**Product:** a six-wheeled planetary rover prototype for field trials of science instruments.

**Who needs it**
- Instrument teams who must try their payloads on rough ground, in quarries and ice caves, before a flight vehicle exists.
- A crew of two or three drives it by radio and repairs it on site with hand tools.

**Volume**
- 3 a year.

**Payload**
- 9 kg, on a base with four M6 screws at 100 × 150 mm.
- 12 V supply, at least 3 A.

**Mobility**
- Climbs a 50 per cent grade with full payload.
- At least 0.25 m/s on the level, and turns on the spot.
- Each wheel follows 80 mm of unevenness, from lowest to highest position.
- At least 120 mm clear under the lowest point, standing laden.

**Duty**
- 6 hours between charges at an average draw of 75 W.

**Size and mass**
- Stands on a 1,200 × 1,000 mm pallet.
- 35 kg without payload.

**View**
- Live camera, its lens at least 750 mm above the ground.
- Looks at least 80° to each side and 40° up and down.
- The camera's support takes a 50 N sideways knock at its top.

**Safety**
- A bystander can stop all motion by hand at the rover. Control and wheel counting stay alive.
- Once stopped on a 20° slope, it stays put.

**Environment**
- −10 to +30 °C, grit, dripping water and melting snow.

**Design reasoning**

**1. What the brief means in newtons**

I design for 39 kg, my estimate of the finished rover, plus 9 kg of payload: 48 kg, or 470 N.

- **Climb:** a 50 per cent grade is 26.6°, so the pull is 470 × 0.447 = 210 N. The uphill axle unloads, so four wheels must supply it.
- **Wheel load:** with four wheels carrying, each takes 118 N. Skidding at a friction of 0.7 adds 82 N sideways at the ground. A bump may double both.
- **Energy:** 6 h × 75 W = 450 Wh.

**2. Turn by skidding**

Steered wheels would need at least four more sealed actuators, on a rover already at its mass limit. Turning on the spot drags the four end wheels sideways: 0.7 × 470 × 4/6 × 0.34 m = 75 N m. At 0.416 m from the centreline that is 179 N over six wheels, or 4.8 N m a wheel. The climb needs 8.4 N m, so skidding costs no extra motor.

The wheels are 320 mm across at 340 mm pitch. That leaves 20 mm between tyres and 1,000 mm over them.

**3. Six equal sprung legs**

- A rocker-bogie shares weight without springs, but its differential would cross the trunk where batteries and payload sit.
- A single swing arm is simpler. Pivoted at the hull, 260 mm from the wheel's plane, it would lean the wheel through 20° over this travel.
- I choose a parallelogram for each wheel: two arms of 172 mm, 100 mm apart, which keep the upright plumb.

The arms fall 14.7° and rise 21.1° from rest, which moves the wheel 33 mm down and 58 mm up. Two rubber bumpers end the droop. A slotted acetal link ends the rise and carries about 1.7 times the wheel's force there.

Four rubber bands a wheel carry the sprung weight, about 35 N each wheel. At 0.3 m/s I leave out dampers. Whipped eyes hold the bands on their pins when they go slack in droop.

Each arm has a front and a rear hinge at both ends: two folded leaves of 2.5 mm S355 steel, turning on a greased bronze sleeve. A hinge sees about 200 N square to its mounting plate, and twice that in a bump.

**4. Wheel drive: motor above the axle**

A coaxial gearmotor would have to give 8.4 N m itself and carry the wheel's side load. Instead, a 36 mm gearmotor of 3 N m and 60 rpm sits 70 mm above the axle and drives through one spur stage of 17 and 53 teeth, module 2.

| Per wheel | Needed | Available |
|---|---|---|
| Climbing torque | 8.4 N m | 9.1 N m rated, 14.2 N m at the current limit |
| Turning torque | 4.8 N m | 9.1 N m rated |
| Speed | 0.25 m/s | 0.32 m/s (19 rpm) |

The 12 mm stainless axle runs in two 6001 bearings, 30.5 mm between centres, and the wheel's plane is 36 mm outside the outer one. The wheel loads bend it with 118 × 0.036 + 82 × 0.16 = 17.4 N m. At the gear's keyway that leaves 14.3 N m on 132 mm³, or 108 MPa. A doubled load gives 217 MPa, close to the yield of annealed 303, and a harder knock would bend an axle of that steel. So I use 17-4PH stainless steel, aged to H1150, which yields at about 725 MPa.

A bearing beyond the pinion keeps the tooth force from hanging on the gearmotor's shaft. A milled cover and a shaft seal keep grit out of the gears.

**5. Trunk: plates screwed edge to face**

Sheet aluminium 2 mm thick would weigh 5.4 kg/m², against 8.6 for 8 mm ASA. But it needs folded flanges or welding at every joint. An 8 mm edge takes a 3.9 mm screw directly, and one router makes all thirteen plate designs. I accept the extra mass in this model, but not for release.

The trunk is 240 mm wide and 909 mm long, in three bays:
- **Front:** four M6 inserts in the floor for the payload, with a 12 V socket behind the window of the bulkhead aft of it. A 5 mm spacer is glued over each insert, because the band anchors' screw heads stand 3.75 mm above the floor and a flat base would rock on them.
- **Middle:** two LiFePO4 batteries in series, 25.6 V × 20 Ah = 512 Wh, under a gold PET hood against the cold. The trunk is open above, so the floor has drains.
- **Rear:** the electronics, under a one-piece shelf. The side walls rise 6 mm above it: if they ended at its underside, its foremost screw on each side would pass over them and hold nothing. Cables enter by glands, and a gasketed hatch opens on the fuses.

Two slotted bars on the nose take light tools.

**6. Camera**

A 45 × 2 mm aluminium tube stands in a long foot bolted to the side wall. A 50 N knock at its top bends it with 50 × 0.438 = 22 N m at the deck, 8 MPa. Two hobby servos rated at 0.33 N m pan and tilt the camera. The tilting part, about 40 g and at most 32 mm from its axis, needs under 0.02 N m.

**7. Stopping**

The stop button on the right wing drops a latch that cuts wheels and servos, while computer and encoders stay on. Relays then short the motor windings. This brakes but cannot lock: on 20° the laden rover creeps, by estimate half a metre a minute. Before release, each motor must get a spring-closed holding brake that grips when the latch drops, and the upper arm's window must clear it over the whole travel. The weight and current of all six will cost climbing margin and running time.

**8. Making, at three a year**

No piece justifies an injection mould or a die.
- **Trunk, wings, arms, uprights:** ASA sheet, routed. Inside corners keep at least the cutter's radius, and edge holes are drilled in jigs.
- **Hinge leaves, bar brackets:** laser-cut, folded, zinc plated. Pivots are reamed after folding.
- **Wheels, mast foot, camera brackets:** PA12, sintered.
- **Motor plates, gear covers, band anchors and posts:** aluminium, milled. Seats that must agree are cut in one set-up.
- **Axles, hubs, flanges, sleeves, band pins:** turned. Gears and pinions are then hobbed.
- **Flat metal pieces and check links:** laser-cut.
- **Hood:** PET sheet formed over a tool.
- **Mast and straps:** tube, sawn and drilled; flat bar, bent.
- **Driver and power boards:** FR4, etched, soldered and varnished.
- **Bought:** gearmotors, bearings, seals, tyres, bands, batteries, computer, radio, servos, camera and deck box.

**9. Cables**

Each motor has one 6 mm cable, which leaves the trunk below deck level and hangs in a free bow above the upper arm, with slack for the whole travel. Servo and camera leads run inside the mast.

**10. Assembly and service**

1. Fit inserts, payload spacers and band anchors to the floor, then bulkheads, boards and rear wall.
2. Pin the arms' hull hinges on the bench and bolt them to the flat side walls. Screw the walls to the floor. The foremost floor screw is reached with the front lower arm swung up.
3. Build six drives on their uprights, pin them to the arms, and hook on the bands.
4. Add deck wings, mast and camera head.
5. Fit batteries, hood, shelf, radio, deck box, hatch and nose bars.
6. Bolt on the wheels last.

In the field, five screws free a wheel and two thumb screws open the hatch.

**11. Check against the brief**

| Target | Verdict |
|---|---|
| 3 a year | Met: no injection moulds or dies |
| Driven by radio, repaired with hand tools | Radio fitted, its link in quarries and ice caves to be tested. Wheels, hinges and drives unscrew by hand, but pressed bearings do not, so spare axles, pinions and gear covers must travel with their bearings fitted |
| 9 kg on M6, 100 × 150 mm | Threads met, and 5 mm spacers lift the base 1.25 mm clear of the band anchors' screw heads; the inserts' hold in jolts is to be tested |
| 12 V, 3 A | Met: 4 A converter |
| 50 per cent grade, laden | To be tested: four wheels give 227 N rated against 210 N, so only 17 N is left for rolling resistance and the brakes' weight. On the larger wheels the same gearmotors would give 190 N, so the stronger ones must cover all of this |
| 0.25 m/s | Met: 0.32 m/s |
| Turn on the spot | Met by calculation at friction 0.7 |
| 80 mm wheel travel | Met: 91 mm |
| 120 mm clearance, laden | Missed: the gear cases beside the wheels clear 92 mm. Under the trunk the lowest point, a check link's end, stands at 148 mm empty and about 135 mm with the front legs laden. Clearing 120 mm takes 384 mm wheels (320 + 2 × 32, of which 4 mm is a guess at the tyres' flattening, to be measured), a pitch of 404 mm and, for 10.1 N m a wheel on the grade, stronger gearmotors. The axles can bear this, as a doubled load then stresses them to 250 MPa (217 × 20.0 / 17.4) |
| 6 h at 75 W | To be tested: 512 Wh gives 6.8 h warm, which over 6 h leaves 10 W for cold and brakes together (512 / 6 − 75). Six brake coils can take more than that, so they must hold open at reduced current. At −10 °C LiFePO4 cells commonly lose more than the 12 per cent to spare (1 − 450 / 512), so the batteries must be kept warm or enlarged |
| 1,200 × 1,000 mm pallet | Met: 1,025 × 897 mm, the deck box overhanging the rear tyres; with the larger wheels 1,192 mm long (2 × 404 + 384), which isn't safe yet: each millimetre of flattening beyond the guessed 4 adds 6 mm, so above 5 mm the gaps between the tyres must shrink |
| 35 kg | Missed: about 39 kg, and brakes, larger wheels and stronger gearmotors come on top. Even in 2 mm aluminium the plates, by estimate 1.2 m², would save at most 4 kg, so wheels, drives and hinges must be made lighter as well |
| Lens at 750 mm; 80° and 40° | Met: 841 mm; 90° and 45° |
| 50 N knock | Met in the tube, at 8 MPa; foot, side wall and the yoke on its pan servo's shaft to be worked out and tested |
| Stop by hand, control alive | Met on level ground; on a slope it creeps |
| Stay put on 20° | Missed: it creeps |
| Cold, grit, water | Missed at the camera, whose bare circuit board needs a closed housing. Motors and servos have no stated sealing and need sealed types or covers. The rest is to be tested, first at the radio shelf's seams |

Weak spots: the mass sits mostly in uprights, wheels and 8 mm plate. Six motors at rated current draw 223 W, so a long climb empties the batteries in just over two hours.

The model that follows has no holding brakes, larger wheels or stronger gearmotors, and none of the savings in mass. Still to be worked out are larger yet lighter wheels, a stronger gearmotor with its brake, the upper arm's window round it, the sealing of motors, servos and camera, the strength of mast foot, side wall and yoke in a knock, warmer or larger batteries, and a lighter trunk, drives and legs for the longer pitch. I release the rover for building only when these are drawn, and to a crew only when the brakes have held it, laden, on 20°.

design.py (build123d, millimetres) builds the pieces and their assembly, and ends with product, the parts list, where each made piece names the folder of its shop programs. Its other words: bodies: what moves as one, the first standing still; joins: how the copies of a body hold; joints: a tree, each at 0 in the pose drawn; stops: copies that meet at the end of a range; loops: pins that close a linkage; couples: gears, screws, belts and cables; rolls: how it runs on the floor; springs: their two ends; cables: drawn only; order: each copy with the way it comes from, and how far; show: about six seconds of the product at work; along: threaded on before the wire is fixed; carries: the load of its use; yearly: how many are made in a year; spec: the ratings, loads, sizes and flows of such a product; drives: what moves each axis; tools: tool points with their payload. Part 1 of 3:

FILE: design.py
"""Magma White: a six-wheeled, skid-steered Mars analogue rover. x runs across it, the nose points to -y."""
import functools
import math

from build123d import *


ON = (Align.CENTER, Align.CENTER, Align.MIN)
UNDER = (Align.CENTER, Align.CENTER, Align.MAX)
CUT = Mode.SUBTRACT

# ---- Sheet and screws
PLATE = 8  # white ASA sheet of hull, arms and uprights
INSIDE_R = 4  # corners left by the router
CLEAR = {3: 3.4, 4: 4.5, 5: 5.5, 6: 6.6}
SNUG = 4.2  # for the M4 screws that locate a hinge leaf
INSERT_HOLE = {4: 5, 6: 7}  # heat-set inserts
PITCH = {3: 0.5, 4: 0.7, 5: 0.8, 6: 1}
PILOT = 3.1  # for 3.9 screws that cut their own thread
MEDIUM_PILOT, SMALL_PILOT = 2.8, 2.3  # for 3.5 and 2.9 screws
EDGE_DEEP, TOP_DEEP = 14, 18  # pilots in the edges of plates
LEAD_IN = 0.4

# ---- Hull
AXLE_PITCH = 340
STATION_Y = (-AXLE_PITCH, 0, AXLE_PITCH)
HULL_HALF = 120
INNER_HALF = HULL_HALF - PLATE
WALL_X = HULL_HALF - PLATE / 2
NOSE_Y, TAIL_Y = -450, 459
BELLY_Z = 186
FLOOR_Z = BELLY_Z + PLATE
SILL_Z = 330
DECK_Z = SILL_Z + PLATE
BOX_Z, BOX_FEET, RAIL_T = 398, 4, 3
LOBE_Z = BOX_Z - BOX_FEET - RAIL_T
FRONT_LOBE = [(-282, 385), (-350, 379), (-430, 365)]
LOBE_HOLE = (-306, 372)
GUIDE = [(180, 402), (20, 406), (-155, 398)]  # the raised middle of each side, which guides deck loads
FRONT_BULKHEAD_Y, MID_BULKHEAD_Y, REAR_WALL_Y = -225, 204, 451
FRONT_BULKHEAD_TOP = 346
FRONT_WINDOW = (170, 100, 265)  # width, height, middle
BULKHEAD_SCREW_Z = (235, 275, 320)
BULKHEAD_SCREW_X = (-60, 60)
NOSE_SCREW_Y = -405  # holds each wall's free end to the floor beside the foremost hinge; it is driven with the loose lower arm swung up
FLOOR_SCREW_Y = [y + side * 18 for y in STATION_Y for side in (-1, 1)] + [-AXLE_PITCH / 2, AXLE_PITCH / 2, NOSE_SCREW_Y]  # the others lie in line with the arms' windows, or between the legs
WING_SCREW_Y = (-400, -310, -130, -20, 100)
BOX_SCREW_Y = (305, 410)
MOTOR_PORT_Z, AERIAL_PORT, MAST_PORT = 314, (-150, 300), (156, 214)
PORTS, REAR_PORT = [AERIAL_PORT, MAST_PORT, (0, MOTOR_PORT_Z)], (AXLE_PITCH, MOTOR_PORT_Z)  # cable ways at y, z; the rear one has a gland
PORT_D, GROMMET_BORE, GROMMET_D, GROMMET_LIP = 20, 14, 23, 2  # every plug passes the bare hole
CLIP_AT, MOTOR_CABLE, CLIP_W, CLIP_T, CLIP_SCREW, CLIP_END = (178, -262), 6, 10, 1.2, 11, 16  # P-clips of the front motors' cables
CLIP_LEGS = 2 * CLIP_T + 0.2
DRAIN_D, DRAINS = 6, [(x, y) for x in (-95, 95) for y in (-210, 188)]
PAYLOAD_INSERTS = [(x, y - AXLE_PITCH) for x in (-50, 50) for y in (-75, 75)]  # M6, for a payload in the front bay
PAYLOAD_STAND = 5  # spacers on these inserts lift the payload's base over the anchors' screw heads
WING_FRONT, WING_CORNER, WING_WIDEST, WING_TIP = (HULL_HALF, -430), (206, -385), (255, -40), (223, 257)
WING_REAR = [(172, 192), (HULL_HALF, 178)]
WING_TAB = (-268, -190)
GUSSET_Y = (-370, -172, 50, 172)  # under each wing
GUSSET_L, GUSSET_H, GUSSET_HEEL, GUSSET_TIP, GUSSET_TOP_SCREW, GUSSET_SCREWS = 85, 32, 16, 12, 60, (8, 23)
AERIAL_HOLE, LAMP_HOLE = 6.5, 8.2
STUB_LEFT, STUB_RIGHT, ROD_AERIAL, LAMP_AT = (-160, 147), (148, -146), (166, -125), (-179, 22)
STOP_AT, STOP_HOLE, STOP_SEAT = (170, 75), 22.3, 31  # a 22 mm control cut-out in the right wing, behind the guide
SEAT_DEEP, SEAT_PLAY = 3, 0.5  # shallow seats that locate batteries, radio and stop button

# ---- Electronics bay: the trunk's rear end under the radio's shelf. Its seams are closed with neutral silicone and every cable enters by a gland
SHELF_SCREW_Y = (250, 330, 410)
SHELF_SIDE_Z = DECK_Z + 6  # the side walls rise past the foremost of these screws
BUSH_HOLE, GLAND_THREAD = 12.2, 15  # M12 glands, master switch and charging socket
CHANNEL_X = 88  # cables run forward between hood and wall
BAY_GLANDS = {"left front": (-CHANNEL_X, 300), "left middle": (-CHANNEL_X, 275), "lamp": (-CHANNEL_X, 250), "right front": (CHANNEL_X, 300), "right middle": (CHANNEL_X, 275), "stop": (CHANNEL_X, 250),
              "minus": (-14, 297), "plus": (14, 297), "radio": (44, 297), "pan": (-30, 250), "tilt": (0, 250), "camera": (30, 250)}  # in the middle bulkhead, at x, z
NETWORK_GLAND = (20, 285)  # in the shelf
WEEP_D, WEEPS = 2.3, [(x, 428) for x in (-80, 80)]  # let out what condenses
HATCH_AT, HATCH, OPENING = (24, 258), (170, 110), (124, 84)  # in the rear wall, over the fuses and the battery's plug; as seen from astern
HATCH_SCREW_X, GASKET_W, OPENING_R = 77, 8, 10
PANEL_T, PANEL_AT, PANEL_SIZE, SWITCH_Z, CHARGE_Z = 4, (-80, 274), (32, 76), 292, 256  # the rear wall is thinned for its controls

# ---- Suspension: six parallelograms of two plate arms, with rubber bands across the short diagonal
LINK = 172
LINK_GAP = 100
LINK_ANGLE = 34
LEAF_T, LEAF_W, LEAF_FOOT, LEAF_BEND_R = 2.5, 24, 32, 2  # leaves and bar brackets are of cold-forming sheet, S355MC to EN 10149-2
FIXED_LEAF_H, ARM_LEAF_H = 36, 22.5
LEAF_SCREWS = (12, 25)  # from the cheek's outer face; drawn to 0.8 N m, which is 10 MPa under their washers
FIXED_LEAF_HOLES = [(x, down) for down in (10, 20) for x in (-5, 5)]  # the perforation of the cheeks, under the pivot
ARM_LEAF_HOLES, LEAF_HOLE_D = FIXED_LEAF_HOLES[:2], 4
SLEEVE_D, SLEEVE_FLANGE, SLEEVE_FLANGE_T, SLEEVE_PLAY, SLEEVE_FLOAT, SLEEVE_EDGE, PIVOT_BORE = 8, 14, 0.8, 0.1, 0.4, 0.3, 5.1  # greased
CHEEK_GAP = SLEEVE_FLANGE_T + SLEEVE_FLOAT
SLEEVE_L = CHEEK_GAP + LEAF_T + SLEEVE_FLOAT
ARM_ROOT_HALF, ARM_TIP_HALF = 105, 65
ROUND_WINDOW, LONG_WINDOW = 52, 58
UPPER_WINDOWS = (36, 78)  # middle of the round one and start of the long one; under the motor that runs out at the tip, to clear the bands
LOWER_WINDOWS = (138, 30, 100)  # middle of the round one, ends of the long one
WHEEL_D = 320
AXLE_Z = WHEEL_D / 2
UPRIGHT_PIVOT_Z = 105
UPRIGHT_HALF = 70
PIVOT_X = HULL_HALF + FIXED_LEAF_H
PIVOT_Z = UPRIGHT_PIVOT_Z + LINK * math.sin(math.radians(LINK_ANGLE))
UPRIGHT_X = PIVOT_X + LINK * math.cos(math.radians(LINK_ANGLE)) + FIXED_LEAF_H
BUMPER_D, BUMPER_H, BUMPER_AT = 16, 5, (60, 52)  # on the lower arm
DROOP = math.degrees(math.acos((2 * (ARM_LEAF_H + PLATE) + BUMPER_H) / LINK_GAP)) - LINK_ANGLE  # the upper arm then lies on the bumpers
FORK_W, FORK_SLOT, FORK_BEHIND = 16, 6.6, 9  # of anchor and post, which carry the bands' pins
ANCHOR_X, ANCHOR_PIN_AT, ANCHOR_FOOT, ANCHOR_T, ANCHOR_SCREWS = 100, 23, (-50, 16), 7, (-42, -8)  # under the belly; its toe bears under the side wall
POST_UP, POST_H, POST_R, POST_PLAY, POST_PIN_AT, POST_TAP, POST_DRILL = 38, 14, 3, 0.2, 20, 12, 14.5  # it stands through the upright on the bearing flange
POST_SINK = 11.4
POST_L = PLATE + POST_PIN_AT + POST_H / 2
PIN_D, PIN_PLAY, PIN_BORE, PIN_FLANGE, PIN_L, PIN_GROOVE_W = 8, 0.05, 5.2, 14, 24, 6.4  # two halves meet in the fork, on one bolt
BAND_D, BAND_Y = 6, (12.2, 19.7)  # the four bands carry 35 N a wheel as drawn and 124 N at the stop, 57 higher; 9 kg in the front bay sink the front legs by 13
WHIPPING_AT, WHIPPING_L = 12, 6  # its eyes keep a band on its pins when the wheel hangs free and the band is slack
BAND_FROM = Vector(ANCHOR_X, 0, BELLY_Z - ANCHOR_PIN_AT)
BAND_TO = Vector(UPRIGHT_X - POST_PIN_AT, 0, AXLE_Z + POST_UP)
CHECK_L, CHECK_STROKE, CHECK_W, CHECK_T, CHECK_SLOT = 257, 75, 16, 6, 8.3  # a slotted link between the bands is the bump stop: it takes 1.7 times the wheel's force
BAND_ORBIT = BAND_TO - BAND_FROM - Vector(LINK, 0, 0).rotate(Axis.Y, LINK_ANGLE)  # from the hull's pin to the point that the upright's pin swings about
BUMP = LINK_ANGLE + math.degrees(math.atan2(BAND_ORBIT.Z, BAND_ORBIT.X) - math.acos((CHECK_L**2 - BAND_ORBIT.length**2 - LINK**2) / (2 * LINK * BAND_ORBIT.length)))

# ---- Wheel drive. Heights ending in _AT run outward along the axle from the upright's inner face
MODULE, GEAR_TEETH, PINION_TEETH, BACKLASH = 2, 53, 17, 0.1
RATIO = GEAR_TEETH / PINION_TEETH
MOTOR_UP = MODULE * (GEAR_TEETH + PINION_TEETH) / 2
MOTOR_D, GEARBOX_L, CAN_L, ENCODER_L, MOTOR_BOSS, MOTOR_PCD, MOTOR_SHAFT, MOTOR_FLAT = 36, 39.5, 57, 14, 22, 28, 8, 7
SHAFT_L, FLAT_L = 20, 15
MOTOR_TORQUE, MOTOR_LIMIT, MOTOR_RPM, GEAR_EFFICIENCY = 3, 4.7, 60, 0.97  # N m rated and at the drivers' current limit
AXLE_D, COLLAR_D = 12, 16
JOURNAL_D = AXLE_D + 0.01  # m5: the inner axle bearing and the tail bearing are pressed on
GEAR_SEAT_D = AXLE_D - 0.01  # g5: gear and outer bearing slide on, and are clamped against the collar
HUB_SEAT_D = AXLE_D - 0.03  # hub and seal sleeve slide on
BEARING_D, BEARING_W = 28, 8  # 6001-2RS
TAIL_BEARING_D, TAIL_BEARING_W = 21, 5  # 6801-2RS
SEAT_FIT, END_FLOAT, TAIL_FLOAT = 0.02, 0.3, 1
BEARING_SEAT = BEARING_D - SEAT_FIT  # N7: the outer bearing is pressed into the cover and locates the axle
FLANGE_SEAT, TAIL_SEAT = BEARING_D + SEAT_FIT, TAIL_BEARING_D + SEAT_FIT  # H7: the other two float, so the cover comes off by hand
SEAL_BORE, SEAL_D, SEAL_W, SEAL_SEAT = 15, 26, 7, 7.4
KEY_W, KEY_L, KEY_DEEP, KEY_HUB = 4, 16, 2.5, 1.8  # DIN 6885
FLANGE_D, FLANGE_T, FLANGE_PCD, SPIGOT_D, SPIGOT_L, SPIGOT_PLAY, FLANGE_RELIEF, RELIEF_DEEP = 92, 6, 52, 36, 4.5, 0.04, 24, 10
MOTOR_PLATE_T, MOTOR_BOSS_PLAY = 5, 0.04
MOTOR_AT = PLATE + FLANGE_T
COVER_AT = MOTOR_AT + MOTOR_PLATE_T
INNER_BEARING_AT = MOTOR_AT + SPIGOT_L - BEARING_W
GEAR_AT, TEETH_AT, GEAR_W, OUTER_BEARING_AT = 22, 31, 9, 41
GEAR_HUB_D, GEAR_SHOULDER, GEAR_WEB, GEAR_RIM_D = 24, 17, 4, 90
PINION_AT, PINION_FACE_AT, PINION_HUB_D, PINION_W, PINION_SHOULDER, PINION_MOUTH, SET_SCREW_AT = 17.5, 40, 20, 10, 14.5, 8.5, 26
FLAT_AT = MOTOR_AT + SHAFT_L - FLAT_L  # the pinion's D-shaped bore drives on the shaft's flat and stops on its step; the set screw only keeps it there
COVER_WALL, COVER_FLOOR, GEAR_ROOM, PINION_ROOM, EAR_R = 3, 3, 56.5, 20.5, 5.5  # the case is packed with grease and closed on flange sealant
COVER_DEEP = OUTER_BEARING_AT - COVER_AT
COVER_SCREWS = [(x * side, y) for x, y in ((51, -36), (22, MOTOR_UP + 14)) for side in (-1, 1)]
COVER_DOWELS = [(0, -62), (0, MOTOR_UP + 26)]
DOWEL_D, DOWEL_L, DOWEL_DEEP = 3, 10, 7
DOWEL_TIGHT, DOWEL_FREE = DOWEL_D - 0.02, DOWEL_D + 0.03  # in the plate, in the cover
AXLE_BOSS_D, AXLE_BOSS_H, TAIL_BOSS_D, TAIL_BOSS_H, COVER_RELIEF, TAIL_RELIEF = 36, 17, 28, 9.5, 18, 2
HUB_AT, HUB_FLANGE_D, HUB_FLANGE_T, HUB_D, HUB_L = 60, 58, 8, 24, 33
AXLE_FROM, AXLE_TO, AXLE_TAP, AXLE_DRILL = INNER_BEARING_AT - 0.5, HUB_AT + HUB_L - 0.5, 12, 14.5
KEYS_AT = (31.5, 77)
SEAL_SLEEVE_L = HUB_AT - OUTER_BEARING_AT - BEARING_W
WHEEL_AT, WHEEL_BORE = 81, HUB_D + 0.5
WHEEL_PCD, SPOKES, SPOKE_W, SPOKE_GAP, SPOKE_DEEP, WHEEL_BOSS_D = 44, 5, 9, 14, 16, 84
SPOKE_AT = HUB_AT + HUB_FLANGE_T
RIM_INSIDE = [(124, 16), (130, 31)]  # radius, half width
RIM_BED = [(136, 31), (136, 28), (132, 27), (127.5, 15)]
TYRE_W, TYRE_CROWN_R, TYRE_SHOULDER_R = 66, 60, 13
TYRE_STRETCH = 0.025  # its bead is moulded so much under the rim's bed
CAP_T, CAP_D, CAP_SCALLOP = 2, 96, 14
WHEEL_TURN = (-43, -98, -59, 10, 40, 25)

# ---- Payload bars, deck box and radio
BAR_L, BAR_W, BAR_T, BAR_BOLT_AT = 146, 36, 3, 11
BAR_SLOT = (6.5, 7.75, 86)  # width, from, to
BAR_HOLES, BAR_HOLE_Y = (14, 38, 62), 11.5
BAR_TIE = (126, 8)  # the bolt that ties the two bars into a rigid V
BRACKET_W, BRACKET_H, BRACKET_FOOT, BRACKET_HOLE = 26, 20, 34, (7, 13)  # inside each wall, on the front upper hinge's screws; its hole lies above them on the left, below on the right
BRACKET_SCREWS = [-AXLE_PITCH - NOSE_Y - ARM_ROOT_HALF - CHEEK_GAP - LEAF_T + back for back in LEAF_SCREWS]  # from the nose
BOX_L, BOX_W, BOX_H, LID_H, BOX_WALL, BOX_R, BOX_Y = 340, 240, 104, 44, 3, 8, 402
KNOCKOUT_PITCH, KNOCKOUT_Z, KNOCKOUT_RINGS = 90, 40, (44, 24)
LID_SCREWS = [(x * (BOX_L / 2 - 12), y * (BOX_W / 2 - 12)) for x in (-1, 1) for y in (-1, 1)]
PANE = (240, 130, 2)
BOX_FIXINGS = [(x, y) for x in (-140, 140) for y in (-80, 80)]  # feet, bosses and floor knock-outs of the box as it is sold
BOX_BOSSES, BOSS_H = [(x, y) for x in (-100, 100) for y in (-30, 30)], 8
GLANDS = [(x, -95) for x in (-75, 75)]
RAIL_FROM, RAIL_TO, RAIL_L = 108, 148, 212  # two rails carry its feet on the side walls, and a plate the converter on its bosses
BOX_PLATE = (216, 76, 2)
CONVERTER, CONVERTER_PITCH = (74, 74, 32), 88
RADIO, RADIO_Y = (90, 50, 52), 236
STRAP_T, STRAP_R, STRAP_FOOT, STRAP_SCREW, BATTERY_STRAP_W, RADIO_STRAP_W = 1.5, 4.5, 15, 9, 25, 16
PAD_T, PAD_SQUEEZED = 3, 2  # foam under each strap

# ---- Mast and camera head
MAST_D, MAST_WALL, MAST_OFF, MAST_Y, MAST_TOP = 45, 2, 5, 156, 768
MAST_X = HULL_HALF + MAST_OFF + MAST_D / 2
MAST_PLAY = 0.3  # a side, in foot and wing and on the head's plug
FOOT_H, FOOT_D, FOOT_PAD, FOOT_FLANGE, FOOT_FLOOR, FOOT_BOLT_Z, FOOT_SEAT = 100, 53, 84, 8, 4, 50, 28  # under the wing, bolted through the wall beside the middle bulkhead
FOOT_Z = SILL_Z - FOOT_H
FOOT_SCREWS = [(y, z) for y in (-34, 34) for z in (10, 90)]
FOOT_EAR = (HULL_HALF + GUSSET_TOP_SCREW - MAST_X, GUSSET_Y[-1] - MAST_Y)  # the foot stands in for the right wing's last gusset
STAY_Z = 386  # the screw through the guide into the mast
MAST_L = MAST_TOP - FOOT_Z - FOOT_FLOOR
MAST_WAY = 22
PLUG_L, BASE_T = 20, 10
PAN_AT = (9, -54)
SERVO_L, SERVO_W, SERVO_EARS, SERVO_EAR_T, SERVO_UP, SERVO_DOWN, SERVO_AXIS = 40.4, 20, 54.5, 2.5, 10, 26.7, 10.1
SERVO_MID = SERVO_AXIS - SERVO_L / 2
SERVO_HOLES = [(SERVO_MID + x, y) for x in (-24.75, 24.75) for y in (-5, 5)]
HORN_TOP, HORN_D, HORN_T, HORN_PCD = 17, 20, 3, 14
YOKE_T, YOKE_CHEEK, YOKE_X, TILT_Z = 5, 7.5, -26, 46
CRADLE_W, CRADLE_H, CRADLE_FRONT, CAMERA_X = 43, 38, 9, 24
CAMERA_BOARD, CAMERA_PITCH, CAMERA_BODY = 32, 28, 22

# ---- Inside the trunk
BATTERY, BATTERY_Y = (98, 151, 95), (-124, 36)
HOOD_Y, HOOD_BASE, HOOD_H, HOOD_T, HOOD_DRAFT, HOOD_R, HOOD_BRIM = -42, (136, 344), 124, 1, 3, 14, 16
HOOD_SCREWS = [(x, y) for x in (-77, 77) for y in (-130, 130)]
HOOD_PORT_D, HOOD_PORT_Z = 12, 297
HOOD_PORTS = [Plane((BAY_GLANDS[pole][0], HOOD_BASE[1] / 2 - (HOOD_PORT_Z - FLOOR_Z) * math.tan(math.radians(HOOD_DRAFT)), HOOD_PORT_Z - FLOOR_Z), x_dir=(1, 0, 0), z_dir=Vector(0, 1, 0).rotate(Axis.X, HOOD_DRAFT))
              for pole in ("minus", "plus")]  # a grommet for each battery lead
FUSE_HOLDER = (14, 30, 20)  # in the short link between the two batteries
SOCKET_X, SOCKET_Z, SOCKET_SCREW_X, SOCKET_PITCH = 86, 282, 94, 40
VOLTS, MOTOR_PEAK_AMPS = 25.6, 2.2
BOARD_T, BOARD_R, STANDOFF_H, TALL_STANDOFF_H, BOARD_EDGE = 1.6, 2, 10, 30, 4
BOARD_Z, COMPUTER_Z = FLOOR_Z + STANDOFF_H, FLOOR_Z + TALL_STANDOFF_H  # the computer's plugs pass over the drivers
DRIVER_BOARD, POWER_BOARD, COMPUTER = (64, 84), (130, 128), (72, 100)
DRIVERS_AT = [(x, 258) for x in (-70, 0, 70)]  # left front and middle wheel, both rear wheels, right front and middle wheel
POWER_AT, COMPUTER_AT = (-42, 376), (68, 394)
COMPUTER_SOCKETS = (-18, 0, 18)
DRIVER_PLUGS = {"left": (-14, -36), "right": (14, -36), "bus": (0, 35)}
POWER_PLUGS = {"battery": (-50, 48), "switch": (-14, 48), "charge": (46, 56), "box": (32, 44), "computer": (60, 22), "tilt": (60, -2), "pan": (60, -16),
               "radio": (60, -30), "stop": (58, -44), "lamp": (48, -56), "bus 1": (-36, -56), "bus 2": (-4, -56), "bus 3": (28, -56)}
SWITCH_PEGS = [(-6.17, -3), (6.17, -3)]  # of the master switch's Molex Mega-Fit header


def corners(size, at=(0, 0)):
    """The four mounting holes of a board."""
    return [(at[0] + x * (size[0] / 2 - BOARD_EDGE), at[1] + y * (size[1] / 2 - BOARD_EDGE)) for x in (-1, 1) for y in (-1, 1)]


def circle_of(diameter, count, start=0, at=(0, 0)):
    return [(at[0] + diameter / 2 * math.cos(a), at[1] + diameter / 2 * math.sin(a)) for a in (math.radians(start + 360 * k / count) for k in range(count))]


def strap_screws(load, y):
    return [(side * (load[0] / 2 + SEAT_PLAY + STRAP_T + STRAP_SCREW), y) for side in (-1, 1)]


def leaf_screws(half, along):
    """The screws of a front and a rear leaf whose cheeks stand at +-half."""
    return [(along, side * (half - back)) for side in (1, -1) for back in LEAF_SCREWS]


STANDOFFS = [p for at in DRIVERS_AT for p in corners(DRIVER_BOARD, at)] + corners(POWER_BOARD, POWER_AT)
TALL_STANDOFFS = corners(COMPUTER, COMPUTER_AT)
SHELF_GLANDS = [NETWORK_GLAND, (GLANDS[0][0], BOX_Y + GLANDS[0][1])]
HATCH_SCREWS = [(side * HATCH_SCREW_X, 0) for side in (-1, 1)]
FIXED_OUT = CHEEK_GAP + LEAF_T
MID = PLATE / 2

# Pilots in the edges of plates: mouth, direction, depth
WALL_PILOTS = [((y, LOBE_Z, MID), (0, -1, 0), TOP_DEEP) for y in BOX_SCREW_Y]
FLOOR_PILOTS = [((side * INNER_HALF, y, MID), (-side, 0, 0), EDGE_DEEP) for side in (-1, 1) for y in FLOOR_SCREW_Y]
BULKHEAD_PILOTS = [((side * INNER_HALF, z, MID), (-side, 0, 0), EDGE_DEEP) for side in (-1, 1) for z in BULKHEAD_SCREW_Z] + [((x, FLOOR_Z, MID), (0, 1, 0), EDGE_DEEP) for x in BULKHEAD_SCREW_X]
SILL_PILOTS = [((x, SILL_Z, MID), (0, -1, 0), EDGE_DEEP) for x in BULKHEAD_SCREW_X]
SHELF_PILOTS = [((side * INNER_HALF, y, MID), (-side, 0, 0), EDGE_DEEP) for side in (-1, 1) for y in SHELF_SCREW_Y]
GUSSET_PILOTS = [((0, -down, MID), (1, 0, 0), EDGE_DEEP) for down in GUSSET_SCREWS] + [((GUSSET_TOP_SCREW, 0, MID), (0, -1, 0), EDGE_DEEP)]
WING_PILOTS = {side: [((side * HULL_HALF, y, MID), (side, 0, 0), EDGE_DEEP) for y in WING_SCREW_Y] for side in (-1, 1)}


def pilots(holes):
    return [Solid.make_cylinder(PILOT / 2, deep, Plane(at, z_dir=way)) for at, way, deep in holes]


def section(points):
    """The half section of a round piece about z, from (radius, z) corners."""
    return Plane.XZ * Face(Wire.make_polygon(points))


# ================================================================ Hull

def make_side_wall():
    with BuildPart() as wall:
        with BuildSketch() as outline:
            with BuildLine():
                Polyline(GUIDE[2], (-178, SILL_Z), (-280, SILL_Z), *FRONT_LOBE, (WING_FRONT[1], SILL_Z), (NOSE_Y, 314), (NOSE_Y, BELLY_Z), (TAIL_Y, BELLY_Z), (TAIL_Y, SILL_Z),
                         (435, LOBE_Z), (282, LOBE_Z), (277, SHELF_SIDE_Z), (185, SHELF_SIDE_Z), GUIDE[0])
                ThreePointArc(*GUIDE)
            make_face()
            fillet(outline.vertices().filter_by(lambda v: v.Y >= SILL_Z), INSIDE_R)
        extrude(amount=PLATE)
        with Locations((0, 0, PLATE)):
            with Locations(*[(y + dy, z) for y in STATION_Y for pivot in (PIVOT_Z, PIVOT_Z + LINK_GAP) for z, dy in leaf_screws(ARM_ROOT_HALF + FIXED_OUT, pivot)]):
                Hole(SNUG / 2)
            with Locations(*[(y, BELLY_Z + MID) for y in FLOOR_SCREW_Y], *[(y, SILL_Z + MID) for y in (*WING_SCREW_Y, *SHELF_SCREW_Y)],
                           *[(y, z) for y in (FRONT_BULKHEAD_Y, MID_BULKHEAD_Y, REAR_WALL_Y) for z in BULKHEAD_SCREW_Z],
                           *[(y, SILL_Z - down) for y in GUSSET_Y for down in GUSSET_SCREWS], (MAST_Y, STAY_Z), LOBE_HOLE):
                Hole(CLEAR[4] / 2)
            with Locations(*[(MAST_Y + y, FOOT_Z + z) for y, z in (*FOOT_SCREWS, (0, FOOT_BOLT_Z))]):
                Hole(CLEAR[5] / 2)
            with Locations(*PORTS):
                Hole(PORT_D / 2)
            with Locations(REAR_PORT):
                Hole(BUSH_HOLE / 2)
        add(pilots(WALL_PILOTS), mode=CUT)
    return wall.part


def make_floor():
    with BuildPart() as floor:
        with Locations((0, (NOSE_Y + TAIL_Y) / 2)):
            Box(2 * INNER_HALF, TAIL_Y - NOSE_Y, PLATE, align=ON)
        with BuildSketch(Plane.XY.offset(PLATE)):
            with Locations(*[(0, y) for y in BATTERY_Y]):
                RectangleRounded(BATTERY[0] + 2 * SEAT_PLAY, BATTERY[1] + 2 * SEAT_PLAY, 5)
        extrude(amount=-SEAT_DEEP, mode=CUT)
        with Locations((0, 0, PLATE)):
            with Locations(*[(x, y) for x in BULKHEAD_SCREW_X for y in (FRONT_BULKHEAD_Y, MID_BULKHEAD_Y, REAR_WALL_Y)]):
                Hole(CLEAR[4] / 2)
            with Locations(*[(side * (ANCHOR_X + x), y) for side in (-1, 1) for y in STATION_Y for x in ANCHOR_SCREWS]):
                Hole(CLEAR[5] / 2)
            with Locations(*PAYLOAD_INSERTS):
                Hole(INSERT_HOLE[6] / 2)
            with Locations(*WEEPS):
                Hole(WEEP_D / 2)
            with Locations(*[p for y in BATTERY_Y for p in strap_screws(BATTERY, y)], *[(x, HOOD_Y + y) for x, y in HOOD_SCREWS]):
                Hole(PILOT / 2)
            with Locations(*STANDOFFS, *TALL_STANDOFFS):
                Hole(3 / 2)  # tapped M3
            with Locations(*DRAINS, *[(0, y) for y in BATTERY_Y]):
                Hole(DRAIN_D / 2)
        add(pilots(FLOOR_PILOTS), mode=CUT)
    return floor.part


def bulkhead(top, window=None):
    with BuildPart() as plate:
        with BuildSketch():
            with Locations((0, (FLOOR_Z + top) / 2)):
                Rectangle(2 * INNER_HALF, top - FLOOR_Z)
            if window:
                with Locations((0, window[2])):
                    RectangleRounded(*window[:2], 14, mode=CUT)
        extrude(amount=PLATE)
        add(pilots(BULKHEAD_PILOTS), mode=CUT)
    return plate.part


def make_front_bulkhead():
    with BuildPart() as plate:
        add(bulkhead(FRONT_BULKHEAD_TOP, FRONT_WINDOW))
        with Locations(*[(SOCKET_SCREW_X, SOCKET_Z + side * SOCKET_PITCH / 2, PLATE) for side in (-1, 1)]):
            Hole(CLEAR[4] / 2)
    return plate.part


def make_middle_bulkhead():
    with BuildPart() as plate:
        add(bulkhead(SILL_Z))
        with Locations(*[(*at, PLATE) for at in BAY_GLANDS.values()]):
            Hole(BUSH_HOLE / 2)
        add(pilots(SILL_PILOTS), mode=CUT)
    return plate.part


def round_opening(grow):
    with BuildSketch() as shape:
        RectangleRounded(OPENING[0] + 2 * grow, OPENING[1] + 2 * grow, OPENING_R + grow)
    return shape.sketch


def make_rear_wall():
    """Its routed face looks astern."""
    with BuildPart() as plate:
        add(bulkhead(SILL_Z))
        extrude(Pos(*HATCH_AT, PLATE) * round_opening(GASKET_W), PAD_SQUEEZED, dir=(0, 0, -1), mode=CUT)  # the gasket's rebate
        extrude(Pos(*HATCH_AT, PLATE) * round_opening(0), PLATE, dir=(0, 0, -1), mode=CUT)
        with BuildSketch(Plane.XY.offset(PLATE)):
            with Locations(PANEL_AT):
                RectangleRounded(*PANEL_SIZE, 8)
        extrude(amount=PANEL_T - PLATE, mode=CUT)
        with Locations(*[(PANEL_AT[0], z, PLATE) for z in (SWITCH_Z, CHARGE_Z)]):
            Hole(BUSH_HOLE / 2)
        with Locations((*HATCH_AT, PLATE)), Locations(*HATCH_SCREWS):
            Hole(INSERT_HOLE[4] / 2)
        add(pilots(SILL_PILOTS), mode=CUT)
    return plate.part


def make_radio_shelf():
    """The roof of the electronics bay, in one piece."""
    front = MID_BULKHEAD_Y - MID
    with BuildPart() as shelf:
        with Locations((0, (front + TAIL_Y) / 2)):
            Box(2 * INNER_HALF, TAIL_Y - front, PLATE, align=ON)
        with BuildSketch(Plane.XY.offset(PLATE)):
            with Locations((0, RADIO_Y)):
                RectangleRounded(RADIO[0] + 2 * SEAT_PLAY, RADIO[1] + 2 * SEAT_PLAY, 5)
        extrude(amount=-SEAT_DEEP, mode=CUT)
        with Locations((0, 0, PLATE)):
            with Locations(*[(x, y) for x in BULKHEAD_SCREW_X for y in (MID_BULKHEAD_Y, REAR_WALL_Y)]):
                Hole(CLEAR[4] / 2)
            with Locations(*strap_screws(RADIO, RADIO_Y)):
                Hole(PILOT / 2)
            with Locations(*SHELF_GLANDS):
                Hole(BUSH_HOLE / 2)
        add(pilots(SHELF_PILOTS), mode=CUT)
    return shelf.part


def make_hatch():
    with BuildPart() as hatch:
        with BuildSketch():
            RectangleRounded(*HATCH, OPENING_R)
            with Locations(*HATCH_SCREWS):
                Circle(CLEAR[4] / 2, mode=CUT)
        extrude(amount=PLATE)
    return hatch.part


def make_hatch_gasket():
    """Foam tape in the rebate, as thick as before the hatch is drawn onto the wall."""
    with BuildPart() as gasket:
        extrude(round_opening(GASKET_W - SEAT_PLAY) - round_opening(SEAT_PLAY), PAD_T, dir=(0, 0, 1))
    return gasket.part


def wing(side, holes):
    """Half of the deck: it lies on its gussets and by a tab on the sill, and is screwed to the side wall."""
    with BuildPart() as plate:
        with BuildSketch() as outline:
            with BuildLine():
                Polyline(WING_TIP, *WING_REAR, (HULL_HALF, WING_TAB[1]), (INNER_HALF, WING_TAB[1]), (INNER_HALF, WING_TAB[0]), (HULL_HALF, WING_TAB[0]), WING_FRONT, WING_CORNER)
                ThreePointArc(WING_CORNER, WING_WIDEST, WING_TIP)
            make_face()
            fillet(outline.vertices().filter_by(lambda v: v.X > HULL_HALF + 1 or v.X > INNER_HALF + 1 and WING_TAB[0] - 1 < v.Y < WING_TAB[1] + 1), INSIDE_R)
        extrude(amount=PLATE)
        if side < 0:
            mirror(about=Plane.YZ, mode=Mode.REPLACE)
        fixings = [((side * (HULL_HALF + GUSSET_TOP_SCREW), y), CLEAR[4]) for y in GUSSET_Y] + [((side * (CLIP_AT[0] + CLIP_SCREW), CLIP_AT[1]), MEDIUM_PILOT)]
        for at, d in holes + fixings:
            with Locations((*at, PLATE)):
                Hole(d / 2)
        add(pilots(WING_PILOTS[side]), mode=CUT)
    return plate.part


def make_left_wing():
    return wing(-1, [(STUB_LEFT, AERIAL_HOLE), (LAMP_AT, LAMP_HOLE)])


def make_right_wing():
    with BuildPart() as plate:
        add(wing(1, [(STUB_RIGHT, AERIAL_HOLE), (ROD_AERIAL, AERIAL_HOLE), ((MAST_X, MAST_Y), MAST_D + 2 * MAST_PLAY)]))
        with Locations((*STOP_AT, PLATE)):
            CounterBoreHole(STOP_HOLE / 2, STOP_SEAT / 2, SEAT_DEEP)
    return plate.part


def make_gusset():
    """x = 0 stands against the side wall, y = 0 under the wing."""
    with BuildPart() as gusset:
        with BuildSketch() as outline:
            Polygon((0, 0), (0, -GUSSET_H), (GUSSET_HEEL, -GUSSET_H), (GUSSET_L, -GUSSET_TIP), (GUSSET_L, 0), align=None)
            fillet(outline.vertices().filter_by(lambda v: v.X > 1 and v.Y < -1), INSIDE_R)
        extrude(amount=PLATE)
        add(pilots(GUSSET_PILOTS), mode=CUT)
    return gusset.part


def make_payload_bar():
    with BuildPart() as bar:
        with BuildSketch():
            with Locations((BAR_L / 2 - BAR_BOLT_AT, 0)):
                RectangleRounded(BAR_L, BAR_W, 2)
            with Locations(((BAR_SLOT[1] + BAR_SLOT[2]) / 2 - BAR_BOLT_AT, 0)):
                SlotOverall(BAR_SLOT[2] - BAR_SLOT[1], BAR_SLOT[0], mode=CUT)
            with Locations(*[(x, side * BAR_HOLE_Y) for x in BAR_HOLES for side in (-1, 1)], BAR_TIE):
                Circle(CLEAR[4] / 2, mode=CUT)
        extrude(amount=BAR_T)
    return bar.part


def make_bar_bracket():
    with BuildPart() as bracket:
        add(angle(BRACKET_FOOT, BRACKET_H, BRACKET_W, BRACKET_SCREWS))
        with Locations(Plane.XZ), Locations(BRACKET_HOLE):
            Cylinder(CLEAR[4] / 2, LEAF_T, align=ON, mode=CUT)
    return bracket.part


def make_box_rail():
    """The right one, in the box's coordinates; the left one is turned over."""
    with BuildPart() as rail:
        with BuildSketch():
            with Locations(((RAIL_FROM + RAIL_TO) / 2, 0)):
                RectangleRounded(RAIL_TO - RAIL_FROM, RAIL_L, INSIDE_R)
            with Locations(*[(WALL_X, y - BOX_Y) for y in BOX_SCREW_Y]):
                Circle(CLEAR[4] / 2, mode=CUT)
            with Locations(*[(x, y) for x, y in BOX_FIXINGS if x > 0]):
                Circle(CLEAR[5] / 2, mode=CUT)
        extrude(amount=RAIL_T)
    return rail.part


def make_box_plate():
    with BuildPart() as plate:
        with BuildSketch():
            RectangleRounded(*BOX_PLATE[:2], INSIDE_R)
            with Locations(*BOX_BOSSES, *[(side * CONVERTER_PITCH / 2, 0) for side in (-1, 1)]):
                Circle(CLEAR[4] / 2, mode=CUT)
        extrude(amount=BOX_PLATE[2])
    return plate.part


def strap(load, width):
    """A hat-shaped strap over a load that stands in its seat."""
    half, high = load[0] / 2 + SEAT_PLAY + STRAP_T / 2, load[2] - SEAT_DEEP + PAD_SQUEEZED + STRAP_T / 2
    foot = half + STRAP_T / 2 + STRAP_FOOT
    with BuildPart() as hat:
        with BuildSketch(Plane.XZ):
            with BuildLine():
                FilletPolyline((-foot, STRAP_T / 2), (-half, STRAP_T / 2), (-half, high), (half, high), (half, STRAP_T / 2), (foot, STRAP_T / 2), radius=STRAP_R)
                offset(amount=STRAP_T / 2, kind=Kind.ARC)
            make_face()
            Rectangle(2 * foot, 4 * high, mode=Mode.INTERSECT)
        extrude(amount=width / 2, both=True)
        with Locations(*strap_screws(load, 0)):
            Cylinder(CLEAR[4] / 2, STRAP_T, align=ON, mode=CUT)
    return hat.part


def make_battery_strap():
    return strap(BATTERY, BATTERY_STRAP_W)


def make_radio_strap():
    return strap(RADIO, RADIO_STRAP_W)


def pad(load, width):
    """The foam under a strap's crown, as thick as before the strap is drawn down."""
    with BuildPart() as foam:
        with Locations((0, 0, load[2] - SEAT_DEEP + PAD_SQUEEZED)):
            Box(load[0] - 2 * STRAP_R, width, PAD_T, align=UNDER)
    return foam.part


def hood_body(grow):
    """The room under the thermal hood, or with grow its outside."""
    with BuildPart() as lump:
        with BuildSketch():
            RectangleRounded(HOOD_BASE[0] + 2 * grow, HOOD_BASE[1] + 2 * grow, 24 + grow)
        extrude(amount=HOOD_H + grow, taper=HOOD_DRAFT)
        fillet(lump.edges().group_by(Axis.Z)[-1], HOOD_R + grow)
    return lump.part


def make_thermal_hood():
    with BuildPart() as hood:
        add(hood_body(HOOD_T))
        Box(HOOD_BASE[0] + 2 * HOOD_BRIM, HOOD_BASE[1] + 8, HOOD_T, align=ON)
        add(hood_body(0), mode=CUT)
        with Locations(*HOOD_SCREWS):
            Cylinder(CLEAR[4] / 2, HOOD_T, align=ON, mode=CUT)
        with Locations(*HOOD_PORTS):
            Cylinder(HOOD_PORT_D / 2, 4 * HOOD_T, mode=CUT)
    return hood.part


# ================================================================ Suspension

def arm(round_at, long_window):
    """x runs from the hull's pivot to the upright's; the leaves sit on z = 0."""
    edge = [(-LEAF_W / 2, ARM_ROOT_HALF), (LEAF_W / 2, ARM_ROOT_HALF), (LINK - LEAF_W / 2, ARM_TIP_HALF), (LINK + LEAF_W / 2, ARM_TIP_HALF)]
    with BuildPart() as plate:
        with BuildSketch() as outline:
            Polygon(*[(x, -y) for x, y in edge], *edge[::-1], align=None)
            fillet(outline.vertices().filter_by(lambda v: 0 < v.X < LINK), 10)
            with Locations((round_at, 0)):
                Circle(ROUND_WINDOW / 2, mode=CUT)
            add(long_window, mode=CUT)
        extrude(amount=PLATE)
        with Locations(*[(x, y, PLATE) for x, y in leaf_screws(ARM_ROOT_HALF, 0) + leaf_screws(ARM_TIP_HALF, LINK)]):
            Hole(SNUG / 2)
    return plate.part


def make_upper_arm():
    round_at, start = UPPER_WINDOWS
    return arm(round_at, Pos(start + LINK / 2, 0) * SlotOverall(LINK, LONG_WINDOW))


def make_lower_arm():
    round_at, start, end = LOWER_WINDOWS
    return arm(round_at, Pos((start + end) / 2, 0) * RectangleRounded(end - start, LONG_WINDOW, 12))


def make_upright():
    low = UPRIGHT_PIVOT_Z - AXLE_Z
    with BuildPart() as plate:
        with BuildSketch():
            with Locations((0, low + LINK_GAP / 2)):
                RectangleRounded(2 * UPRIGHT_HALF, LINK_GAP + LEAF_W, 2)
            with Locations((0, MOTOR_UP)):
                Circle(MOTOR_D / 2 + 1, mode=CUT)  # saddle under the motor
            Circle(SPIGOT_D / 2, mode=CUT)
            with Locations((0, POST_UP)):
                RectangleRounded(FORK_W + POST_PLAY, POST_H + POST_PLAY, POST_R, mode=CUT)
        extrude(amount=PLATE)
        with Locations((0, 0, PLATE)):
            with Locations(*[(x, y) for pivot in (low, low + LINK_GAP) for y, x in leaf_screws(ARM_TIP_HALF + FIXED_OUT, pivot)]):
                Hole(SNUG / 2)
            with Locations(*circle_of(FLANGE_PCD, 4, 45)):
                Hole(CLEAR[4] / 2)
    return plate.part


def angle(foot, height, width, screws):
    """A folded steel angle: the foot lies on z = 0 and points to -y, the cheek's outer face is y = 0."""
    with BuildPart() as folded:
        with BuildSketch(Plane.YZ) as profile:
            Polygon((-foot, 0), (0, 0), (0, height), (-LEAF_T, height), (-LEAF_T, LEAF_T), (-foot, LEAF_T), align=None)
            fillet(profile.vertices().sort_by_distance((-LEAF_T, LEAF_T, 0))[0], LEAF_BEND_R)
            fillet(profile.vertices().sort_by_distance((0, 0, 0))[0], LEAF_BEND_R + LEAF_T)
        extrude(amount=width / 2, both=True)
        with Locations(*[(0, -back) for back in screws]):
            Cylinder(SNUG / 2, LEAF_T, align=ON, mode=CUT)
    return folded.part


def leaf(height, bore, perforation):
    """Half of a hinge."""
    with BuildPart() as half:
        add(angle(LEAF_FOOT, height, LEAF_W, LEAF_SCREWS))
        with BuildSketch(Plane.XZ):
            with Locations((0, height)):
                Circle(LEAF_W / 2)
        extrude(amount=LEAF_T)
        with BuildSketch(Plane.XZ):
            with Locations((0, height)):
                Circle(bore / 2)
            with Locations(*[(x, height - down) for x, down in perforation]):
                Circle(LEAF_HOLE_D / 2)
        extrude(amount=LEAF_T, mode=CUT)
    return half.part


def make_fixed_leaf():
    return leaf(FIXED_LEAF_H, SLEEVE_D, FIXED_LEAF_HOLES)


def make_arm_leaf():
    return leaf(ARM_LEAF_H, PIVOT_BORE, ARM_LEAF_HOLES)


def make_pivot_sleeve():
    with BuildPart() as sleeve:
        Cylinder(SLEEVE_FLANGE / 2, SLEEVE_FLANGE_T, align=ON)
        Cylinder((SLEEVE_D - SLEEVE_PLAY) / 2, SLEEVE_L, align=ON)
        chamfer(sleeve.edges().group_by(Axis.Z)[-1], SLEEVE_EDGE)
        Hole(PIVOT_BORE / 2)
    return sleeve.part


def make_band_anchor():
    """It lies on its side: x points outward from the pin, y down from the belly."""
    (heel, toe), tip = ANCHOR_FOOT, ANCHOR_PIN_AT + PIN_D
    with BuildPart() as anchor:
        with BuildSketch() as outline:
            Polygon((heel, 0), (toe, 0), (toe, ANCHOR_T), (PIN_D - 1, tip), (1 - PIN_D, tip), (heel / 2, ANCHOR_T), (heel, ANCHOR_T), align=None)
            fillet(outline.vertices().filter_by(lambda v: v.Y > 0 and v.X > heel), 7)
            with Locations((0, ANCHOR_PIN_AT)):
                Circle(PIN_D / 2, mode=CUT)
        extrude(amount=FORK_W)
        with Locations((0, ANCHOR_T, FORK_W / 2)):
            Box(-2 * heel, tip, FORK_SLOT, align=(Align.CENTER, Align.MIN, Align.CENTER), mode=CUT)
        with Locations(Plane.XZ), Locations(*[(x, FORK_W / 2) for x in ANCHOR_SCREWS]):
            Cylinder(5 / 2, ANCHOR_T, align=UNDER, mode=CUT)  # tapped M5
    return anchor.part


def make_band_post():
    """It stands on the bearing flange at z = 0; its pin lies along x."""
    pin_at = PLATE + POST_PIN_AT
    with BuildPart() as post:
        with BuildSketch():
            RectangleRounded(FORK_W, POST_H, POST_R)
        extrude(amount=POST_L)
        with Locations((0, 0, pin_at - FORK_BEHIND)):
            Box(FORK_SLOT, POST_H, POST_L, align=ON, mode=CUT)
        with Locations((0, 0, pin_at)):
            Cylinder(PIN_D / 2, FORK_W, rotation=(0, 90, 0), mode=CUT)
        Cylinder(5 / 2, POST_TAP, align=ON, mode=CUT)  # tapped M5
        Cylinder(4.2 / 2, POST_DRILL, align=ON, mode=CUT)
    return post.part


def make_band_pin():
    """Half a pin: its journal reaches the fork's middle at z = 0, and its spool takes two bands."""
    with BuildPart() as pin:
        Cylinder((PIN_D - PIN_PLAY) / 2, PIN_L, align=ON)
        chamfer(pin.edges().group_by(Axis.Z)[0], LEAD_IN)
        with Locations((0, 0, FORK_W / 2)):
            Cylinder(PIN_FLANGE / 2, PIN_L - FORK_W / 2, align=ON)
        with Locations(*[(0, 0, y) for y in BAND_Y]):
            Cylinder(PIN_FLANGE, PIN_GROOVE_W, mode=CUT)
            Cylinder(PIN_D / 2, PIN_GROOVE_W)
        Hole(PIN_BORE / 2)
    return pin.part


def make_check_link():
    """Its eye hangs on the upright's pin at the origin; the hull's pin runs in its slot, and ends the wheel's rise at the far end."""
    far = CHECK_L - (CHECK_SLOT - PIN_D + PIN_PLAY) / 2
    with BuildPart() as link:
        with BuildSketch():
            with Locations(((far + 2) / 2, 0)):
                SlotCenterToCenter(far + 2, CHECK_W)
            Circle(CHECK_SLOT / 2, mode=CUT)
            with Locations((far - CHECK_STROKE / 2, 0)):
                SlotCenterToCenter(CHECK_STROKE, CHECK_SLOT, mode=CUT)
        extrude(amount=CHECK_T)
    return link.part


def make_band():
    """A rubber loop as stretched between its two pins, along x."""
    span = (BAND_TO - BAND_FROM).length
    with BuildPart() as band:
        with BuildSketch(Plane.XZ, mode=Mode.PRIVATE) as loop:
            with Locations((span / 2, 0)):
                SlotCenterToCenter(span, PIN_D + BAND_D)
        path = loop.sketch.faces()[0].outer_wire()
        with BuildSketch(Plane(path @ 0, z_dir=path % 0)):
            Circle(BAND_D / 2)
        sweep(path=path)
        with BuildSketch(Plane.YZ.offset(WHIPPING_AT), Plane.YZ.offset(span - WHIPPING_AT - WHIPPING_L)):
            SlotCenterToCenter(PIN_D + BAND_D, BAND_D + 1, rotation=90)
        extrude(amount=WHIPPING_L)
    return band.part


def make_bumper():
    with BuildPart() as bumper:
        Cone(13.4 / 2, BUMPER_D / 2, BUMPER_H, align=UNDER)
    return bumper.part


# ================================================================ Wheel drive

def teeth(count):
    """Involute spur teeth of 20 degrees, one of them on +x."""
    pitch_r = MODULE * count / 2
    base_r, root_r, tip_r = pitch_r * math.cos(math.radians(20)), pitch_r - 1.25 * MODULE, pitch_r + MODULE
    involute = lambda r: math.tan(math.acos(base_r / r)) - math.acos(base_r / r)
    half = lambda r: (math.pi * MODULE / 2 - BACKLASH) / (2 * pitch_r) + involute(pitch_r) - involute(max(r, base_r))
    at = lambda r, a: (r * math.cos(a), r * math.sin(a))
    start = max(base_r, root_r)
    radii = [start + (tip_r - start) * k / 4 for k in range(5)]
    edges = []
    for k in range(count):
        mid, step = 2 * math.pi * k / count, 2 * math.pi / count
        edges += [Edge.make_spline([Vector(at(r, mid + side * half(r))) for r in radii]) for side in (-1, 1)]
        edges.append(Edge.make_three_point_arc(*[at(tip_r, mid + side * half(tip_r)) for side in (-1, 0, 1)]))
        edges.append(Edge.make_three_point_arc(*[at(root_r, a) for a in (mid + half(start), mid + step / 2, mid + step - half(start))]))
        if start > root_r:
            edges += [Edge.make_line(at(root_r, mid + side * half(start)), at(start, mid + side * half(start))) for side in (-1, 1)]
    return Face(Wire(edges))


def keyed_bore(start, end):
    """The axle's bore with its keyway on +x and a lead-in at both ends."""
    r = AXLE_D / 2
    with BuildPart() as bore:
        revolve(section([(0, start), (r + LEAD_IN, start), (r, start + LEAD_IN), (r, end - LEAD_IN), (r + LEAD_IN, end), (0, end)]), Axis.Z)
        with Locations((0, 0, start)):
            Box(r + KEY_HUB, KEY_W, end - start, align=(Align.MIN, Align.CENTER, Align.MIN))
    return bore.part


def make_gear():
    with BuildPart() as gear:
        extrude(Pos(0, 0, TEETH_AT) * teeth(GEAR_TEETH), GEAR_W, dir=(0, 0, 1))
        with Locations((0, 0, TEETH_AT)):
            Cylinder(GEAR_RIM_D / 2, GEAR_W - GEAR_WEB, align=ON, mode=CUT)
        with Locations((0, 0, GEAR_AT)):
            Cylinder(GEAR_HUB_D / 2, TEETH_AT + GEAR_W - GEAR_AT, align=ON)
            Cylinder(GEAR_SHOULDER / 2, OUTER_BEARING_AT - GEAR_AT, align=ON)  # bears on the inner ring only
        add(keyed_bore(GEAR_AT, OUTER_BEARING_AT), mode=CUT)
    return gear.part


def make_pinion():
    with BuildPart() as pinion:
        with Locations((0, 0, PINION_AT)):
            Cylinder(PINION_HUB_D / 2, PINION_FACE_AT - PINION_AT, align=ON)
            Cylinder(PINION_SHOULDER / 2, OUTER_BEARING_AT - PINION_AT, align=ON)
            Cylinder(JOURNAL_D / 2, OUTER_BEARING_AT + TAIL_BEARING_W - PINION_AT, align=ON)  # in the tail bearing
        chamfer(pinion.edges().group_by(Axis.Z)[-1], LEAD_IN)
        extrude(Pos(0, 0, PINION_FACE_AT) * teeth(PINION_TEETH), PINION_W, dir=(0, 0, -1))
        with BuildSketch(Plane.XY.offset(PINION_AT)):
            Circle(MOTOR_SHAFT / 2)
            with Locations((MOTOR_FLAT, 0)):
                Rectangle(MOTOR_SHAFT, MOTOR_SHAFT, mode=CUT)
        extrude(amount=HUB_AT, mode=CUT)
        with Locations((0, 0, PINION_AT)):
            Cylinder(PINION_MOUTH / 2, FLAT_AT - PINION_AT, align=ON, mode=CUT)
        chamfer(pinion.edges().group_by(Axis.Z)[0], LEAD_IN)
        with Locations(Plane.YZ.shift_origin((0, 0, SET_SCREW_AT))):
            Cylinder(5 / 2, PINION_HUB_D, align=ON, mode=CUT)  # tapped M5
    return pinion.part

def make_axle():
    seat_end = OUTER_BEARING_AT + BEARING_W
    with BuildPart() as axle:
        with Locations((0, 0, AXLE_FROM)):
            Cylinder(HUB_SEAT_D / 2, AXLE_TO - AXLE_FROM, align=ON)
            Cylinder(GEAR_SEAT_D / 2, seat_end - AXLE_FROM, align=ON)
            Cylinder(JOURNAL_D / 2, GEAR_AT - AXLE_FROM, align=ON)
        chamfer(axle.edges().group_by(Axis.Z)[0] + axle.edges().group_by(Axis.Z)[-1], LEAD_IN)
        with Locations((0, 0, INNER_BEARING_AT + BEARING_W)):
            Cylinder(COLLAR_D / 2, GEAR_AT - INNER_BEARING_AT - BEARING_W, align=ON)
        with BuildSketch(Plane.YZ.offset(AXLE_D / 2 - KEY_DEEP)):
            with Locations(*[(0, at) for at in KEYS_AT]):
                SlotOverall(KEY_L, KEY_W, rotation=90)
        extrude(amount=KEY_W, mode=CUT)
        with Locations((0, 0, AXLE_TO)):
            Hole(4.2 / 2, AXLE_DRILL)
            Hole(5 / 2, AXLE_TAP)  # tapped M5
    return axle.part


def make_bearing_flange():
    with BuildPart() as flange:
        with Locations((0, 0, PLATE - SPIGOT_L)):
            Cylinder((SPIGOT_D - SPIGOT_PLAY) / 2, FLANGE_T + 2 * SPIGOT_L, align=ON)
        with Locations((0, 0, PLATE)):
            Cylinder(FLANGE_D / 2, FLANGE_T, align=ON)
        with Locations((0, 0, MOTOR_AT + SPIGOT_L)):
            Hole(FLANGE_SEAT / 2, BEARING_W + END_FLOAT)
            Hole(FLANGE_RELIEF / 2, RELIEF_DEEP)
        chamfer(flange.edges().group_by(Axis.Z)[0] + flange.edges().group_by(Axis.Z)[-1], LEAD_IN)
        with Locations(*[(x, y, MOTOR_AT) for x, y in circle_of(FLANGE_PCD, 4, 45)]):
            Hole(CLEAR[4] / 2)
        with Locations((0, POST_UP, MOTOR_AT)):
            CounterSinkHole(CLEAR[5] / 2, POST_SINK / 2, counter_sink_angle=90)
    return flange.part


def pear(grow):
    """The room round gear and pinion, or with grow the wall about it."""
    big, small = GEAR_ROOM + grow, PINION_ROOM + grow
    slope = math.asin((big - small) / MOTOR_UP)
    low, high = (big * math.cos(slope), big * math.sin(slope)), (small * math.cos(slope), MOTOR_UP + small * math.sin(slope))
    with BuildSketch() as shape:
        with BuildLine():
            Line(low, high)
            ThreePointArc(high, (0, MOTOR_UP + small), (-high[0], high[1]))
            Line((-high[0], high[1]), (-low[0], low[1]))
            ThreePointArc((-low[0], low[1]), (0, -big), low)
        make_face()
    return shape.sketch


@functools.cache
def case_outline():
    ears = COVER_SCREWS + COVER_DOWELS
    with BuildSketch() as shape:
        add(pear(COVER_WALL))
        with Locations(*ears):
            Circle(EAR_R)
        fillet([v for v in shape.vertices() if any(abs(math.dist((v.X, v.Y), e) - EAR_R) < 0.01 and pear(COVER_WALL).distance_to(v) < 0.01 for e in ears)], 6)
    return shape.sketch


def lead_in(x, y, z, d):
    """The chamfer at the mouth of a seat that is entered along +z."""
    return Solid.make_cone(d / 2 + LEAD_IN, d / 2, LEAD_IN, Plane((x, y, z)))


def make_motor_plate():
    with BuildPart() as plate:
        extrude(case_outline(), MOTOR_PLATE_T, dir=(0, 0, 1))
        with Locations((0, 0, MOTOR_PLATE_T)):
            Hole(SPIGOT_D / 2)
            with Locations((0, MOTOR_UP)):
                Hole((MOTOR_BOSS + MOTOR_BOSS_PLAY) / 2)
            with Locations(*circle_of(MOTOR_PCD, 4, 45, (0, MOTOR_UP))):
                Hole(CLEAR[3] / 2)
            with Locations(*circle_of(FLANGE_PCD, 4, 45), *COVER_SCREWS):
                Hole(4 / 2)  # tapped M4
            with Locations(*COVER_DOWELS):
                Hole(DOWEL_TIGHT / 2)
        add([lead_in(0, 0, 0, SPIGOT_D), lead_in(0, MOTOR_UP, 0, MOTOR_BOSS + MOTOR_BOSS_PLAY)], mode=CUT)
    return plate.part


def make_gear_cover():
    """Its rim lies on z = 0."""
    with BuildPart() as cover:
        extrude(case_outline(), COVER_DEEP + COVER_FLOOR, dir=(0, 0, 1))
        Cylinder(AXLE_BOSS_D / 2, COVER_DEEP + AXLE_BOSS_H, align=ON)
        with Locations((0, MOTOR_UP)):
            Cylinder(TAIL_BOSS_D / 2, COVER_DEEP + TAIL_BOSS_H, align=ON)
            Cylinder(TAIL_SEAT / 2, COVER_DEEP + TAIL_BEARING_W + TAIL_FLOAT, align=ON, mode=CUT)
            Cylinder(COVER_RELIEF / 2, COVER_DEEP + TAIL_BEARING_W + TAIL_RELIEF, align=ON, mode=CUT)
        extrude(pear(0), COVER_DEEP, dir=(0, 0, 1), mode=CUT)
        Cylinder(BEARING_SEAT / 2, COVER_DEEP + BEARING_W, align=ON, mode=CUT)
        Cylinder(SEAL_D / 2, COVER_DEEP + BEARING_W + SEAL_SEAT, align=ON, mode=CUT)
        Hole(COVER_RELIEF / 2)
        add([lead_in(0, 0, COVER_DEEP, BEARING_SEAT), lead_in(0, 0, COVER_DEEP + BEARING_W, SEAL_D), lead_in(0, MOTOR_UP, COVER_DEEP, TAIL_SEAT)], mode=CUT)
        with Locations(*COVER_SCREWS):
            Hole(CLEAR[4] / 2)
        with Locations(*COVER_DOWELS):
            Cylinder(DOWEL_FREE / 2, DOWEL_DEEP, align=ON, mode=CUT)
    return cover.part


def make_seal_sleeve():
    with BuildPart() as sleeve:
        Cylinder(SEAL_BORE / 2, SEAL_SLEEVE_L, align=ON)
        chamfer(sleeve.edges().filter_by(GeomType.CIRCLE), LEAD_IN)
        Hole(AXLE_D / 2)
    return sleeve.part


def make_hub():
    with BuildPart() as hub:
        Cylinder(HUB_FLANGE_D / 2, HUB_FLANGE_T, align=ON)
        Cylinder(HUB_D / 2, HUB_L, align=ON)
        chamfer(hub.edges().group_by(Axis.Z)[0] + hub.edges().group_by(Axis.Z)[-1], LEAD_IN)
        add(keyed_bore(0, HUB_L), mode=CUT)
        with Locations(*circle_of(WHEEL_PCD, SPOKES)):
            Hole(5 / 2)  # tapped M5
    return hub.part


def both_sides(points):
    return points + [(r, -half) for r, half in points[::-1]]


def make_wheel():
    """z = 0 is the tyre's middle plane."""
    with BuildPart() as wheel:
        revolve(section(both_sides(RIM_INSIDE + RIM_BED)), Axis.Z)
        with BuildSketch(Plane.XY.offset(SPOKE_AT - WHEEL_AT)):
            with PolarLocations(RIM_INSIDE[0][0] / 2 + 2, SPOKES):
                with GridLocations(0, SPOKE_GAP + SPOKE_W, 1, 2):
                    Rectangle(RIM_INSIDE[0][0], SPOKE_W)
            Circle(RIM_INSIDE[0][0] + 2, mode=Mode.INTERSECT)
            Circle(WHEEL_BOSS_D / 2)
            Circle(WHEEL_BORE / 2, mode=CUT)
            with PolarLocations(WHEEL_PCD / 2, SPOKES):
                Circle(CLEAR[5] / 2, mode=CUT)
        extrude(amount=SPOKE_DEEP)
    return wheel.part
